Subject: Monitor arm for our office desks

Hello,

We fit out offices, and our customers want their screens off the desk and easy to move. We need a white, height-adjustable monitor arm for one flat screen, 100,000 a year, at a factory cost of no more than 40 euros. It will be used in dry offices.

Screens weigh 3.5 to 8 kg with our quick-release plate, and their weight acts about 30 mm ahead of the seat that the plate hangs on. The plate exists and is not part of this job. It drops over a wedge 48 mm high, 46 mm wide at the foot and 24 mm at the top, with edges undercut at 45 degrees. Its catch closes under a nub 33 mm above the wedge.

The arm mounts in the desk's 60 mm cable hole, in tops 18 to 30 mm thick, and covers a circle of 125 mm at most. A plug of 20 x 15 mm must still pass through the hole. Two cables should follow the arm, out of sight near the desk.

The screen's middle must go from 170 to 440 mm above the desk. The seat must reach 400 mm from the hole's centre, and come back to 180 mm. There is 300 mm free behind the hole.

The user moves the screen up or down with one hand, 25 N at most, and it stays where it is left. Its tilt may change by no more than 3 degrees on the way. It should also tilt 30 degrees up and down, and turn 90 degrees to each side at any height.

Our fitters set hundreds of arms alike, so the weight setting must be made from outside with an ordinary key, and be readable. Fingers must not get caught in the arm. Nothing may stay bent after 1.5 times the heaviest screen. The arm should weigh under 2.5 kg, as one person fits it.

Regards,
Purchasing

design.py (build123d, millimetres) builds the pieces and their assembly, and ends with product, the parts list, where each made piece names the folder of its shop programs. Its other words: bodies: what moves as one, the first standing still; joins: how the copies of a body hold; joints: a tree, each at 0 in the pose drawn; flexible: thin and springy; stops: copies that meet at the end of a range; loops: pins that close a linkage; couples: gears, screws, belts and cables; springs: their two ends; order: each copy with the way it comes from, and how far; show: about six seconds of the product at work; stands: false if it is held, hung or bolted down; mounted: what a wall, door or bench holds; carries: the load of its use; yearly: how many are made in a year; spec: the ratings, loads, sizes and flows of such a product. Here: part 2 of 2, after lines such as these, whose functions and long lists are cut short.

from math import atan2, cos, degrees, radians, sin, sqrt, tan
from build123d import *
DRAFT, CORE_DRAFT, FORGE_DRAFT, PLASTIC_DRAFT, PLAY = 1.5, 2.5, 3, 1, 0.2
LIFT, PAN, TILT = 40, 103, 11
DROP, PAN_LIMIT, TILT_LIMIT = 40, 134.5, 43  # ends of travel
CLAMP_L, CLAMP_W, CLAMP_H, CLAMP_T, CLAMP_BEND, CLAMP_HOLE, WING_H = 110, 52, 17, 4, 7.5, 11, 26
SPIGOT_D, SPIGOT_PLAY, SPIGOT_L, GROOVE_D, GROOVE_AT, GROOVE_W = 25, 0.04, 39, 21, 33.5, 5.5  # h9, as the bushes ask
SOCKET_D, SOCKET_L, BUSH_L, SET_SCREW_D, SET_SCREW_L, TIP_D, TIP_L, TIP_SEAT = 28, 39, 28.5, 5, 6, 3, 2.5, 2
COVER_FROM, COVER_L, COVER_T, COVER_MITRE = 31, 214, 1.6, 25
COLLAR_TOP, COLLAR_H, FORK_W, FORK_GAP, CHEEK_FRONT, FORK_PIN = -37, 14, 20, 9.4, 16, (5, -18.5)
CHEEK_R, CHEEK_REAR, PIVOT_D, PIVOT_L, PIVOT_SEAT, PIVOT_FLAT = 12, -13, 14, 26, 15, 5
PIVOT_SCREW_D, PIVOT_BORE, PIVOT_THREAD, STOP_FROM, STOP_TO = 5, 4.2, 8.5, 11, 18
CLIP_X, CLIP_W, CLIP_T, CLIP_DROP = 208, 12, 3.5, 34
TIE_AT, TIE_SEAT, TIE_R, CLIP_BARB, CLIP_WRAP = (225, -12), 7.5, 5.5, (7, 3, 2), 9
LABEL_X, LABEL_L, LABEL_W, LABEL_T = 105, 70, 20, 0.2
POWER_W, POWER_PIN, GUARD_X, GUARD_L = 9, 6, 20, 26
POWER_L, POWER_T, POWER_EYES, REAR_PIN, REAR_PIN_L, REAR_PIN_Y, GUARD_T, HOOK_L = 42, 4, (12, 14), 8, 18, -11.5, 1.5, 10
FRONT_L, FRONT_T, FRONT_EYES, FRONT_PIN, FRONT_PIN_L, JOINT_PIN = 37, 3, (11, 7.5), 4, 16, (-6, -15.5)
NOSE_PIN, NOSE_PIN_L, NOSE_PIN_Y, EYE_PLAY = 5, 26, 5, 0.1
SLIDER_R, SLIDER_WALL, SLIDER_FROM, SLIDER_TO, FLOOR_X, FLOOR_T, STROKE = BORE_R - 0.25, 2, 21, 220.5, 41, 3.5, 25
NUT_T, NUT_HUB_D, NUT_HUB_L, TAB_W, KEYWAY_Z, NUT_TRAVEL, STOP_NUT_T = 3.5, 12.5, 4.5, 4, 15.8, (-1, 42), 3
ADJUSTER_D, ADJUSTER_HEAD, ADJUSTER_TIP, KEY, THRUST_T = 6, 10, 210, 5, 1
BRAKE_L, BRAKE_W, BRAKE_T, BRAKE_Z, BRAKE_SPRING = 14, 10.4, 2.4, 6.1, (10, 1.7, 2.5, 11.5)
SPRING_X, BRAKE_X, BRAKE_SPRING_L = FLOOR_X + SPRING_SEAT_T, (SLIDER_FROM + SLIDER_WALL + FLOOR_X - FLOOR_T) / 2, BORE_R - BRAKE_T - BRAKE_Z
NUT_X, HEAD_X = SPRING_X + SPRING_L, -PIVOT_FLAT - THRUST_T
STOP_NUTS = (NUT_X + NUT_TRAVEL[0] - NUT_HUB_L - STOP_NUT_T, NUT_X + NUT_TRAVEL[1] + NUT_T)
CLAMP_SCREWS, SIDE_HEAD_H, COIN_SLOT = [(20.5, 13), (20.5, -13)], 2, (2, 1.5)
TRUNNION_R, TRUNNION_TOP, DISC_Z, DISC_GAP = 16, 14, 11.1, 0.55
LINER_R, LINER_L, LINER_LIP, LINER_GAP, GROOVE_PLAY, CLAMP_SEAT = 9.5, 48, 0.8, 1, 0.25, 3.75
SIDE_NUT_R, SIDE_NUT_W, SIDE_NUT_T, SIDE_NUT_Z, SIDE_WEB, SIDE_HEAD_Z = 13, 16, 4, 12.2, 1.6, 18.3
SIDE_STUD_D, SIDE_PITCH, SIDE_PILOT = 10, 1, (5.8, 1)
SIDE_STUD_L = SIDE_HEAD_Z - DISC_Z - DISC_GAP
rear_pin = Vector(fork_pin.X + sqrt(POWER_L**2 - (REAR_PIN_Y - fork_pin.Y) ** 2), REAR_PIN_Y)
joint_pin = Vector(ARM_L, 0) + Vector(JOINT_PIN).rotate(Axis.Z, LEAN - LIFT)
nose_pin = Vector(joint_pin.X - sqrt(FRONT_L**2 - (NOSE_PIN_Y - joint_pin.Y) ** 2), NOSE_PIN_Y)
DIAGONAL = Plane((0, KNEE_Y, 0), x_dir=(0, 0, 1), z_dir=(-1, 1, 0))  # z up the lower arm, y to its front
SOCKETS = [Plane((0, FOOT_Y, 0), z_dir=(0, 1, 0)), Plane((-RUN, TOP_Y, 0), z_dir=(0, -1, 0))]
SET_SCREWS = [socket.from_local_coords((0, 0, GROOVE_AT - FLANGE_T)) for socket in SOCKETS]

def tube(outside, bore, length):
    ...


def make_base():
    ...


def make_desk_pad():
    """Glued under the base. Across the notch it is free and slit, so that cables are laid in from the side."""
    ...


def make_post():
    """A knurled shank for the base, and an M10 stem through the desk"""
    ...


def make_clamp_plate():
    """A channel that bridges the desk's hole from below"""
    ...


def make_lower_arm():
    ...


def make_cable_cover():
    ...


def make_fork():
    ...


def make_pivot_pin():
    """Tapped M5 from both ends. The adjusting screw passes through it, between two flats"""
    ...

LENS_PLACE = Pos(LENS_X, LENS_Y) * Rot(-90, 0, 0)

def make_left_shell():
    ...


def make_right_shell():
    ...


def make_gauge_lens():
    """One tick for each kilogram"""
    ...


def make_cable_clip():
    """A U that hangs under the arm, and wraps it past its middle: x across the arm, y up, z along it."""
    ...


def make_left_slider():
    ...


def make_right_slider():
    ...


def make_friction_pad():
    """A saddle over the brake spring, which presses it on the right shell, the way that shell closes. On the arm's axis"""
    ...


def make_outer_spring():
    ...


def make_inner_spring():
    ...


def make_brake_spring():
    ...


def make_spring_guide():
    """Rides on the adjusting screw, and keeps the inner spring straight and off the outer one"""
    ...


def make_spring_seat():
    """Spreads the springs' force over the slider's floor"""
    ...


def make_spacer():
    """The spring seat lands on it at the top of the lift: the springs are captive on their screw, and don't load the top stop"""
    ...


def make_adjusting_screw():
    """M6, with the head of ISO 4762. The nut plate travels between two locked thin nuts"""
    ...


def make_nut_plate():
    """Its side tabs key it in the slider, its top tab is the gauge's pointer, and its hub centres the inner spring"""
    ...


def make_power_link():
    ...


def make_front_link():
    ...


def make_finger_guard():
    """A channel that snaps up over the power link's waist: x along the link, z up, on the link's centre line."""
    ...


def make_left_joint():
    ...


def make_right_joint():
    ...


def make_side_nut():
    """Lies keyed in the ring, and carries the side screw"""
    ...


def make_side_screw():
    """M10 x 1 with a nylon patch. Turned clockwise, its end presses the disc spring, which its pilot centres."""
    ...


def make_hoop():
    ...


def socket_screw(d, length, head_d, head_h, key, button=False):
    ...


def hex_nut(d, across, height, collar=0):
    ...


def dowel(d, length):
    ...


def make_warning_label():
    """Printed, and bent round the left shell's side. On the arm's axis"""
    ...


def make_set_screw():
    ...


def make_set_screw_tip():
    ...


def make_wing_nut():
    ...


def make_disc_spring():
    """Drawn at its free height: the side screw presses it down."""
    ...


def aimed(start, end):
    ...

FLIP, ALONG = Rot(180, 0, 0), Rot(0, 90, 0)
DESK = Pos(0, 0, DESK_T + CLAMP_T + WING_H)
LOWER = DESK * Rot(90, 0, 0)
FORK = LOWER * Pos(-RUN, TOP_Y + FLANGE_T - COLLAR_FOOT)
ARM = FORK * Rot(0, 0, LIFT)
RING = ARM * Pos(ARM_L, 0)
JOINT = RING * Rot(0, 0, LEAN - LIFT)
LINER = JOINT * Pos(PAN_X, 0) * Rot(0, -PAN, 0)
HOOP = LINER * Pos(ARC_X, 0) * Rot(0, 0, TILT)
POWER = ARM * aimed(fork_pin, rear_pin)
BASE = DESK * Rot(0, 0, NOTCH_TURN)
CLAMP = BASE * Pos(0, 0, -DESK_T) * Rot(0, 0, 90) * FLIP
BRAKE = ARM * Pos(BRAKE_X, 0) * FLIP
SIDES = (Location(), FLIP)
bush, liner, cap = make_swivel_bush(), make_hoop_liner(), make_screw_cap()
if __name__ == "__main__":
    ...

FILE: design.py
    side_screw, side_nut, disc = make_side_screw(), make_side_nut(), make_disc_spring()
    set_screw, tip, stop_nut = make_set_screw(), make_set_screw_tip(), hex_nut(ADJUSTER_D, 10, STOP_NUT_T)
    pivot_screw = socket_screw(PIVOT_SCREW_D, 8, 9.5, 2.75, 3, button=True)
    clamp_screw, clamp_nut = socket_screw(3, 12, 5.5, 3, 2.5), hex_nut(3, 5.5, 2.4, collar=1.6)

    assembly = Compound(children=[
        BASE * make_base(),  # Base-1
        BASE * make_desk_pad(),  # Desk pad-1
        DESK * make_post(),  # Post-1
        CLAMP * make_clamp_plate(),  # Clamp plate-1
        CLAMP * Pos(0, 0, CLAMP_T) * make_wing_nut(),  # Wing nut-1
        LOWER * make_lower_arm(),  # Lower arm-1
        *[LOWER * socket.location * bush for socket in SOCKETS],  # Swivel bush
        *[LOWER * Pos(at) * FLIP * Pos(0, 0, GROOVE_D / 2 + TIP_L + SET_SCREW_L) * set_screw for at in SET_SCREWS],  # Set screw, thread lock
        *[LOWER * Pos(at) * FLIP * Pos(0, 0, GROOVE_D / 2) * tip for at in SET_SCREWS],  # Set screw tip
        LOWER * DIAGONAL.offset(COVER_FROM).location * make_cable_cover(),  # Cable cover-1
        FORK * make_fork(),  # Fork-1
        FORK * Pos(FORK_PIN) * dowel(POWER_PIN, FORK_W),  # Fork pin-1
        ARM * Pos(rear_pin) * dowel(REAR_PIN, REAR_PIN_L),  # Rear pin-1
        POWER * make_power_link(),  # Power link-1
        POWER * Pos(GUARD_X, 0) * Rot(-90, 0, 0) * make_finger_guard(),  # Finger guard-1
        ARM * make_pivot_pin(),  # Pivot pin-1
        *[ARM * side * Pos(0, 0, PIVOT_SEAT) * pivot_screw for side in SIDES],  # Pivot screw, thread lock
        *[ARM * side * Pos(0, 0, PIVOT_SEAT + 1.2) * cap for side in SIDES],  # Screw cap
        ARM * make_left_shell(),  # Left shell-1
        ARM * make_right_shell(),  # Right shell-1
        ARM * Pos(*TIE_AT, TIE_SEAT) * socket_screw(4, 20, 7, 4, 3),  # Tie screw-1
        ARM * Pos(*TIE_AT, -TIE_SEAT) * FLIP * hex_nut(4, 7, 3.2),  # Tie nut-1
        ARM * LENS_PLACE * make_gauge_lens(),  # Gauge lens-1
        ARM * Pos(CLIP_X, 0) * ALONG * make_cable_clip(),  # Cable clip-1
        ARM * Pos(LABEL_X, 0) * make_warning_label(),  # Warning label-1
        ARM * make_left_slider(),  # Left slider-1
        ARM * make_right_slider(),  # Right slider-1
        BRAKE * make_friction_pad(),  # Friction pad-1
        BRAKE * Pos(0, 0, BRAKE_Z) * make_brake_spring(),  # Brake spring-1
        ARM * Pos(PIVOT_FLAT, 0) * ALONG * make_spacer(),  # Spacer-1
        ARM * Pos(FLOOR_X, 0) * ALONG * make_spring_seat(),  # Spring seat-1
        ARM * Pos(SPRING_X, 0) * ALONG * make_spring_guide(),  # Spring guide-1
        ARM * Pos(SPRING_X, 0) * ALONG * make_outer_spring(),  # Outer spring-1
        ARM * Pos(SPRING_X, 0) * ALONG * make_inner_spring(),  # Inner spring-1
        ARM * Rot(0, -90, 0) * make_adjusting_screw(),  # Adjusting screw-1
        ARM * Pos(HEAD_X, 0) * ALONG * tube(ADJUSTER_HEAD, ADJUSTER_D + PLAY, THRUST_T),  # Thrust washer-1
        *[ARM * Pos(x, 0) * ALONG * stop_nut for x in STOP_NUTS],  # Stop nut, thread lock
        ARM * Pos(NUT_X, 0) * ALONG * make_nut_plate(),  # Nut plate-1
        ARM * aimed(nose_pin, joint_pin) * make_front_link(),  # Front link-1
        ARM * Pos(nose_pin) * dowel(NOSE_PIN, NOSE_PIN_L),  # Nose pin-1
        ARM * Pos(joint_pin) * dowel(FRONT_PIN, FRONT_PIN_L),  # Joint pin-1
        JOINT * make_left_joint(),  # Left joint-1
        JOINT * make_right_joint(),  # Right joint-1
        *[JOINT * Pos(*at, CLAMP_SEAT) * clamp_screw for at in CLAMP_SCREWS],  # Clamp screw
        *[JOINT * Pos(*at, -CLAMP_SEAT) * FLIP * Rot(0, 0, 30) * clamp_nut for at in CLAMP_SCREWS],  # Clamp nut
        *[RING * side * Pos(0, 0, DISC_Z) * disc for side in SIDES],  # Disc spring
        *[RING * side * Pos(0, 0, SIDE_NUT_Z) * side_nut for side in SIDES],  # Side nut
        *[RING * side * Pos(0, 0, SIDE_HEAD_Z) * side_screw for side in SIDES],  # Side screw
        *[LINER * side * liner for side in SIDES],  # Hoop liner
        HOOP * make_hoop(),  # Hoop-1
    ])


def made(folder, material, finish, **more):
    return {"folder": folder, "material": material, "finish": finish, **more}


def hardened_dowel(d, length):
    return {"bought": f"hardened dowel pin ISO 8734 {d} x {length}", "material": "bearing steel 100Cr6", "finish": "blackened steel"}


def at(frame, *point):
    return list((frame * Pos(*point)).position)


def way(frame, *direction):
    return list((frame * Pos(*direction)).position - frame.position)


def thread(male, d, pitch, start, end):
    return {"male": male, "d": d, "pitch": pitch, "from": list(start), "to": list(end)}


def hinge(name, on, moves, frame, point=(0, 0, 0), axis=(0, 0, 1), **more):
    return {"name": name, "type": "hinge", "on": on, "moves": moves, "at": at(frame, *point), "axis": way(frame, *axis), **more}


def put(*copies, source, travel=40):
    return {"put": list(copies), "from": source, "travel": travel}


TIPPED_SCREW = f"set screw M{SET_SCREW_D} x {SET_SCREW_L} with nylon tip"
WHITE, GREY = "#f2f2f2 paint", "#a8a8a8 plastic"
UP, DOWN, LEFT, RIGHT = [0, 0, 1], [0, 0, -1], [0, -1, 0], [0, 1, 0]
AHEAD, ASTERN, BELLY = way(ARM, 1, 0, 0), way(ARM, -1, 0, 0), way(ARM, 0, -1, 0)

product = {
    "name": "Monitor arm",
    "yearly": 100000,
    "pieces": {
        "Base": made("base", "aluminium 6061-T6", WHITE),
        "Desk pad": made("desk_pad", "rubber EPDM", "black rubber"),
        "Post": made("post", "cold-heading steel C10C", "zinc steel"),
        "Clamp plate": made("clamp_plate", "structural steel S355", "zinc steel"),
        "Lower arm": made("lower_arm", "aluminium A380", WHITE),
        "Cable cover": made("cable_cover", "ABS", "#e6e6e8 plastic"),
        "Fork": made("fork", "aluminium A380", WHITE),
        "Power link": made("power_link", "case-hardening steel 16MnCr5", "steel"),
        "Finger guard": made("finger_guard", "acetal (POM)", GREY),
        "Pivot pin": made("pivot_pin", "free-cutting steel 11SMnPb30", "zinc steel"),
        "Screw cap": made("screw_cap", "TPE", GREY),
        "Left shell": made("left_shell", "aluminium A380", WHITE),
        "Right shell": made("right_shell", "aluminium A380", WHITE),
        "Gauge lens": made("gauge_lens", "PC", "clear"),
        "Cable clip": made("cable_clip", "PA6", GREY),
        "Left slider": made("left_slider", "PA6-GF30", GREY),
        "Right slider": made("right_slider", "PA6-GF30", GREY),
        "Friction pad": made("friction_pad", "acetal (POM)", "black plastic"),
        "Brake spring": made("brake_spring", "spring steel", "blackened steel"),
        "Spacer": made("spacer", "mild steel S235", "zinc steel"),
        "Spring seat": made("spring_seat", "structural steel S355", "zinc steel"),
        "Spring guide": made("spring_guide", "acetal (POM)", "black plastic"),
        "Outer spring": made("outer_spring", "spring steel", "blackened steel"),
        "Inner spring": made("inner_spring", "spring steel", "blackened steel"),
        "Adjusting screw": made("adjusting_screw", "cold-heading steel C10C", "zinc steel", threads=[thread(True, ADJUSTER_D, 1, (0, 0, -ADJUSTER_TIP), (0, 0, 2 - STOP_NUTS[0]))]),
        "Nut plate": made("nut_plate", "sintered steel", "steel", threads=[thread(False, ADJUSTER_D, 1, (0, 0, -NUT_HUB_L), (0, 0, NUT_T))]),
        "Front link": made("front_link", "case-hardening steel 16MnCr5", "steel"),
        "Left joint": made("left_joint", "PA6-GF30", "#f2f2f2 plastic"),

        "Right joint": made("right_joint", "PA6-GF30", "#f2f2f2 plastic"),
        "Side nut": made("side_nut", "mild steel S235", "zinc steel", threads=[thread(False, SIDE_STUD_D, SIDE_PITCH, (0, 0, 0), (0, 0, SIDE_NUT_T))]),
        "Side screw": made("side_screw", "cold-heading steel C10C", "chrome", threads=[thread(True, SIDE_STUD_D, SIDE_PITCH, (0, 0, -SIDE_STUD_L), (0, 0, -SIDE_PITCH))]),
        "Hoop liner": made("hoop_liner", "acetal (POM)", "#f2f2f2 plastic"),
        "Hoop": made("hoop", "aluminium A356", WHITE),
        "Swivel bush": {"bought": "flanged plastic plain bearing 25 x 28 x 30", "material": "acetal (POM)", "finish": "dark grey plastic"},
        "Wing nut": {"bought": "DIN315 M10"},
        "Warning label": {"bought": f"printed label {LABEL_L} x {LABEL_W}: WARNING - bare arm flies up. Hang or remove screen only with arm at top. Set weight before hanging.",
                          "material": "PC", "finish": "#ffd100 plastic"},
        "Set screw, thread lock": {"bought": TIPPED_SCREW, "material": "alloy steel 42CrMo4", "finish": "blackened steel",  # locked by a nylon patch, so that it can be set again
                                   "threads": [thread(True, SET_SCREW_D, 0.8, (0, 0, 0), (0, 0, -SET_SCREW_L))]},
        "Set screw tip": {"bought": TIPPED_SCREW, "material": "PA6", "finish": "#f2f2f2 plastic"},
        "Thrust washer": {"bought": f"thrust washer {ADJUSTER_D} x {ADJUSTER_HEAD} x {THRUST_T}", "material": "phosphor bronze", "finish": "bronze"},
        "Fork pin": hardened_dowel(POWER_PIN, FORK_W),
        "Rear pin": hardened_dowel(REAR_PIN, REAR_PIN_L),
        "Nose pin": hardened_dowel(NOSE_PIN, NOSE_PIN_L),
        "Joint pin": hardened_dowel(FRONT_PIN, FRONT_PIN_L),
        "Pivot screw, thread lock": {"bought": "ISO7380 M5x8"},
        "Tie screw": {"bought": "ISO4762 M4x20"},
        "Tie nut": {"bought": "ISO4032 M4"},
        "Clamp screw": {"bought": "ISO4762 M3x12", "finish": "blackened steel"},
        "Clamp nut": {"bought": "ISO10511 M3"},
        "Disc spring": {"bought": "disc spring DIN 2093 C 12.5 x 6.2 x 0.35", "material": "spring steel", "finish": "blackened steel", "flexible": True},
        "Stop nut, thread lock": {"bought": "ISO4035 M6"},
    },
    "bodies": {
        "base": ["Base-1"],
        "lower arm": ["Lower arm-1", "Swivel bush-1", "Swivel bush-2", "Set screw, thread lock-1", "Set screw, thread lock-2", "Set screw tip-1", "Set screw tip-2", "Cable cover-1"],
        "fork": ["Fork-1", "Fork pin-1"],
        "upper arm": ["Left shell-1", "Right shell-1", "Pivot pin-1", "Pivot screw, thread lock-1", "Pivot screw, thread lock-2", "Screw cap-1", "Screw cap-2", "Tie screw-1", "Tie nut-1",
                      "Gauge lens-1", "Cable clip-1", "Warning label-1", "Side screw-1", "Side screw-2", "Side nut-1", "Side nut-2", "Disc spring-1", "Disc spring-2", "Thrust washer-1", "Spacer-1"],
        "power link": ["Power link-1", "Finger guard-1"],
        "slider": ["Left slider-1", "Right slider-1", "Rear pin-1", "Nose pin-1", "Friction pad-1", "Brake spring-1", "Spring seat-1", "Spring guide-1", "Outer spring-1", "Inner spring-1"],
        "front link": ["Front link-1"],
        "adjuster": ["Adjusting screw-1", "Stop nut, thread lock-1", "Stop nut, thread lock-2"],
        "nut": ["Nut plate-1"],
        "joint": ["Left joint-1", "Right joint-1", "Joint pin-1", "Clamp screw-1", "Clamp screw-2", "Clamp nut-1", "Clamp nut-2"],
        "liners": ["Hoop liner-1", "Hoop liner-2"],
        "hoop": ["Hoop-1"],
    },
    "joins": [
        ["Desk pad-1", "Base-1", "glue"], ["Post-1", "Base-1", "press"],
        ["Swivel bush-1", "Lower arm-1", "press"], ["Swivel bush-2", "Lower arm-1", "press"], ["Cable cover-1", "Lower arm-1", "snap"],
        ["Fork pin-1", "Fork-1", "press"], ["Finger guard-1", "Power link-1", "snap"],
        ["Screw cap-1", "Left shell-1", "press"], ["Screw cap-2", "Right shell-1", "press"], ["Warning label-1", "Left shell-1", "glue"],
        ["Cable clip-1", "Left shell-1", "snap"], ["Cable clip-1", "Right shell-1", "snap"],
    ],

    "joints": [
        # The set screws' nylon tips are drag brakes; under a screen, most of the swivels' friction is in the bushes
        hinge("swing", "base", "lower arm", DESK, holds_by=["Set screw tip-1", "Post-1"]),
        hinge("elbow", "lower arm", "fork", FORK, axis=(0, 1, 0), holds_by=["Set screw tip-2", "Fork-1"]),
        # The springs carry the screen. The pad rubs the right shell and the slider the left one, and pins, rings and track add friction with the load
        hinge("lift", "fork", "upper arm", ARM, range=[-LIFT - DROP, 0], holds_by=["Friction pad-1", "Right shell-1"]),
        hinge("power link", "fork", "power link", POWER),
        {"name": "slider", "type": "slide", "on": "upper arm", "moves": "slider", "at": at(ARM, SPRING_X, 0), "axis": AHEAD},
        hinge("front link", "slider", "front link", ARM, nose_pin),
        hinge("level", "upper arm", "joint", RING),
        # Clamp screws and disc springs press both joint halves on both liners, and those on the hoop
        hinge("pan", "joint", "liners", LINER, axis=(0, 1, 0), range=[PAN - PAN_LIMIT, PAN + PAN_LIMIT], holds_by=["Left joint-1", "Hoop liner-1"]),
        hinge("tilt", "liners", "hoop", HOOP, range=[-TILT - TILT_LIMIT, TILT_LIMIT - TILT], after={"pan": PAN}, holds_by=["Hoop liner-1", "Hoop-1"]),
        hinge("adjust", "upper arm", "adjuster", ARM, axis=(1, 0, 0), range=[-360 * NUT_TRAVEL[1], -360 * NUT_TRAVEL[0]]),
        {"name": "preload", "type": "slide", "on": "upper arm", "moves": "nut", "at": at(ARM, NUT_X, 0), "axis": AHEAD, "range": list(NUT_TRAVEL)},
    ],
    "loops": [
        {"between": ["power link", "slider"], "at": at(ARM, rear_pin), "axis": LEFT},
        {"between": ["front link", "joint"], "at": at(ARM, joint_pin), "axis": LEFT},
    ],
    "couples": [{"follows": "preload", "drive": "adjust", "ratio": -1 / 360, "between": ["Nut plate-1", "Adjusting screw-1"]}],
    "springs": [{"copy": copy, "from": ["slider", at(ARM, SPRING_X, 0)], "to": ["nut", at(ARM, NUT_X, 0)]} for copy in ("Outer spring-1", "Inner spring-1")],
    "stops": [
        # Lift and tilt end on the left and the right half alike
        {"joint": "lift", "at": 0, "between": ["Left shell-1", "Fork-1"]},
        {"joint": "lift", "at": -LIFT - DROP, "between": ["Left shell-1", "Fork-1"]},
        *[{"joint": "pan", "at": PAN + end, "between": ["Hoop-1", "Cable clip-1"]} for end in (-PAN_LIMIT, PAN_LIMIT)],
        *[{"joint": "tilt", "at": end - TILT, "between": ["Hoop-1", "Left joint-1"]} for end in (-TILT_LIMIT, TILT_LIMIT)],
        {"joint": "preload", "at": NUT_TRAVEL[0], "between": ["Nut plate-1", "Stop nut, thread lock-1"]},
        {"joint": "preload", "at": NUT_TRAVEL[1], "between": ["Nut plate-1", "Stop nut, thread lock-2"]},
    ],
    "order": [
        put("Base-1", source=UP), put("Desk pad-1", source=DOWN), put("Post-1", source=UP, travel=80),
        put("Clamp plate-1", source=DOWN), put("Wing nut-1", source=DOWN),
        {"group": "lower arm", "steps": [
            put("Lower arm-1", source=UP), put("Swivel bush-1", source=DOWN), put("Swivel bush-2", source=UP), put("Cable cover-1", source=[-1, 0, -1])]},
        put("@lower arm", source=UP, travel=50), put("Set screw, thread lock-1", "Set screw tip-1", source=RIGHT),
        {"group": "hoop", "steps": [
            put("Hoop-1", source=UP), put("Hoop liner-1", source=way(LINER, 0, 0, 1)), put("Hoop liner-2", source=way(LINER, 0, 0, -1))]},
        {"group": "head", "steps": [
            put("Left joint-1", source=UP), {"put": ["@hoop"], "path": [[0, 12, 0], way(JOINT, 70, 0, 0)]},
            put("Joint pin-1", source=RIGHT), put("Front link-1", source=RIGHT), put("Right joint-1", source=RIGHT),
            put("Clamp nut-1", "Clamp nut-2", source=RIGHT), put("Clamp screw-1", "Clamp screw-2", source=LEFT, travel=16)]},
        # The nut plate is run on to the lightest setting. The springs then bear on the spacer, and go into the slider without force
        {"group": "counterbalance", "steps": [
            put("Fork-1", source=UP), put("Power link-1", source=way(POWER, 1, 0, 0)), put("Fork pin-1", source=LEFT),
            put("Finger guard-1", source=way(POWER, 0, -1, 0), travel=16), put("Pivot pin-1", source=LEFT),
            put("Thrust washer-1", source=ASTERN), put("Adjusting screw-1", source=ASTERN, travel=240),
            *[put(copy, source=AHEAD, travel=220) for copy in ("Spacer-1", "Spring seat-1", "Spring guide-1", "Stop nut, thread lock-1", "Inner spring-1", "Outer spring-1")],
            put("Nut plate-1", source=AHEAD, travel=60), put("Stop nut, thread lock-2", source=AHEAD, travel=10)]},
        {"group": "right shell", "steps": [put("Right shell-1", source=UP), put("Side nut-2", source=LEFT), put("Side screw-2", source=RIGHT)]},
        {"group": "upper arm", "steps": [  # pins, rings, track, springs and thread are greased; the hoop stays dry
            put("Left shell-1", source=UP), put("Side nut-1", source=RIGHT), put("Side screw-1", source=LEFT), put("Disc spring-1", source=RIGHT),
            put("Left slider-1", source=RIGHT), {"put": ["@head"], "path": [[0, 4, 0], way(ARM, 90, 0, 0)]}, put("@counterbalance", source=RIGHT),
            put("Rear pin-1", "Nose pin-1", source=RIGHT), put("Right slider-1", source=RIGHT), put("Brake spring-1", source=RIGHT),
            put("Friction pad-1", "Gauge lens-1", "Disc spring-2", source=RIGHT), put("@right shell", source=RIGHT),
            put("Pivot screw, thread lock-1", source=LEFT), put("Pivot screw, thread lock-2", "Tie nut-1", source=RIGHT), put("Tie screw-1", source=LEFT, travel=30),
            put("Screw cap-1", source=LEFT), put("Screw cap-2", source=RIGHT), put("Cable clip-1", source=BELLY), put("Warning label-1", source=LEFT)]},
        put("@upper arm", source=UP, travel=50), put("Set screw, thread lock-2", "Set screw tip-2", source=RIGHT),
    ],
    "show": [
        {"move": {"pan": PAN, "tilt": -TILT}, "seconds": 1.2},
        {"move": {"lift": -75}, "seconds": 1.6},
        {"move": {"lift": -LIFT, "elbow": -50, "swing": 30}, "seconds": 1.4},
        {"move": {"lift": 0, "elbow": 0, "swing": 0}, "seconds": 1.2},
        {"move": {"pan": 0, "tilt": 0}, "seconds": 1},
    ],
    "carries": [{"on": ["Hoop-1"], "newtons": 88}],  # a 9 kg screen, whose weight acts some 30 mm ahead of the wedge
    "spec": {"grams": 2100},
    "stands": False,
    "mounted": ["Desk pad-1", "Clamp plate-1"],  # the desk lies between them
}
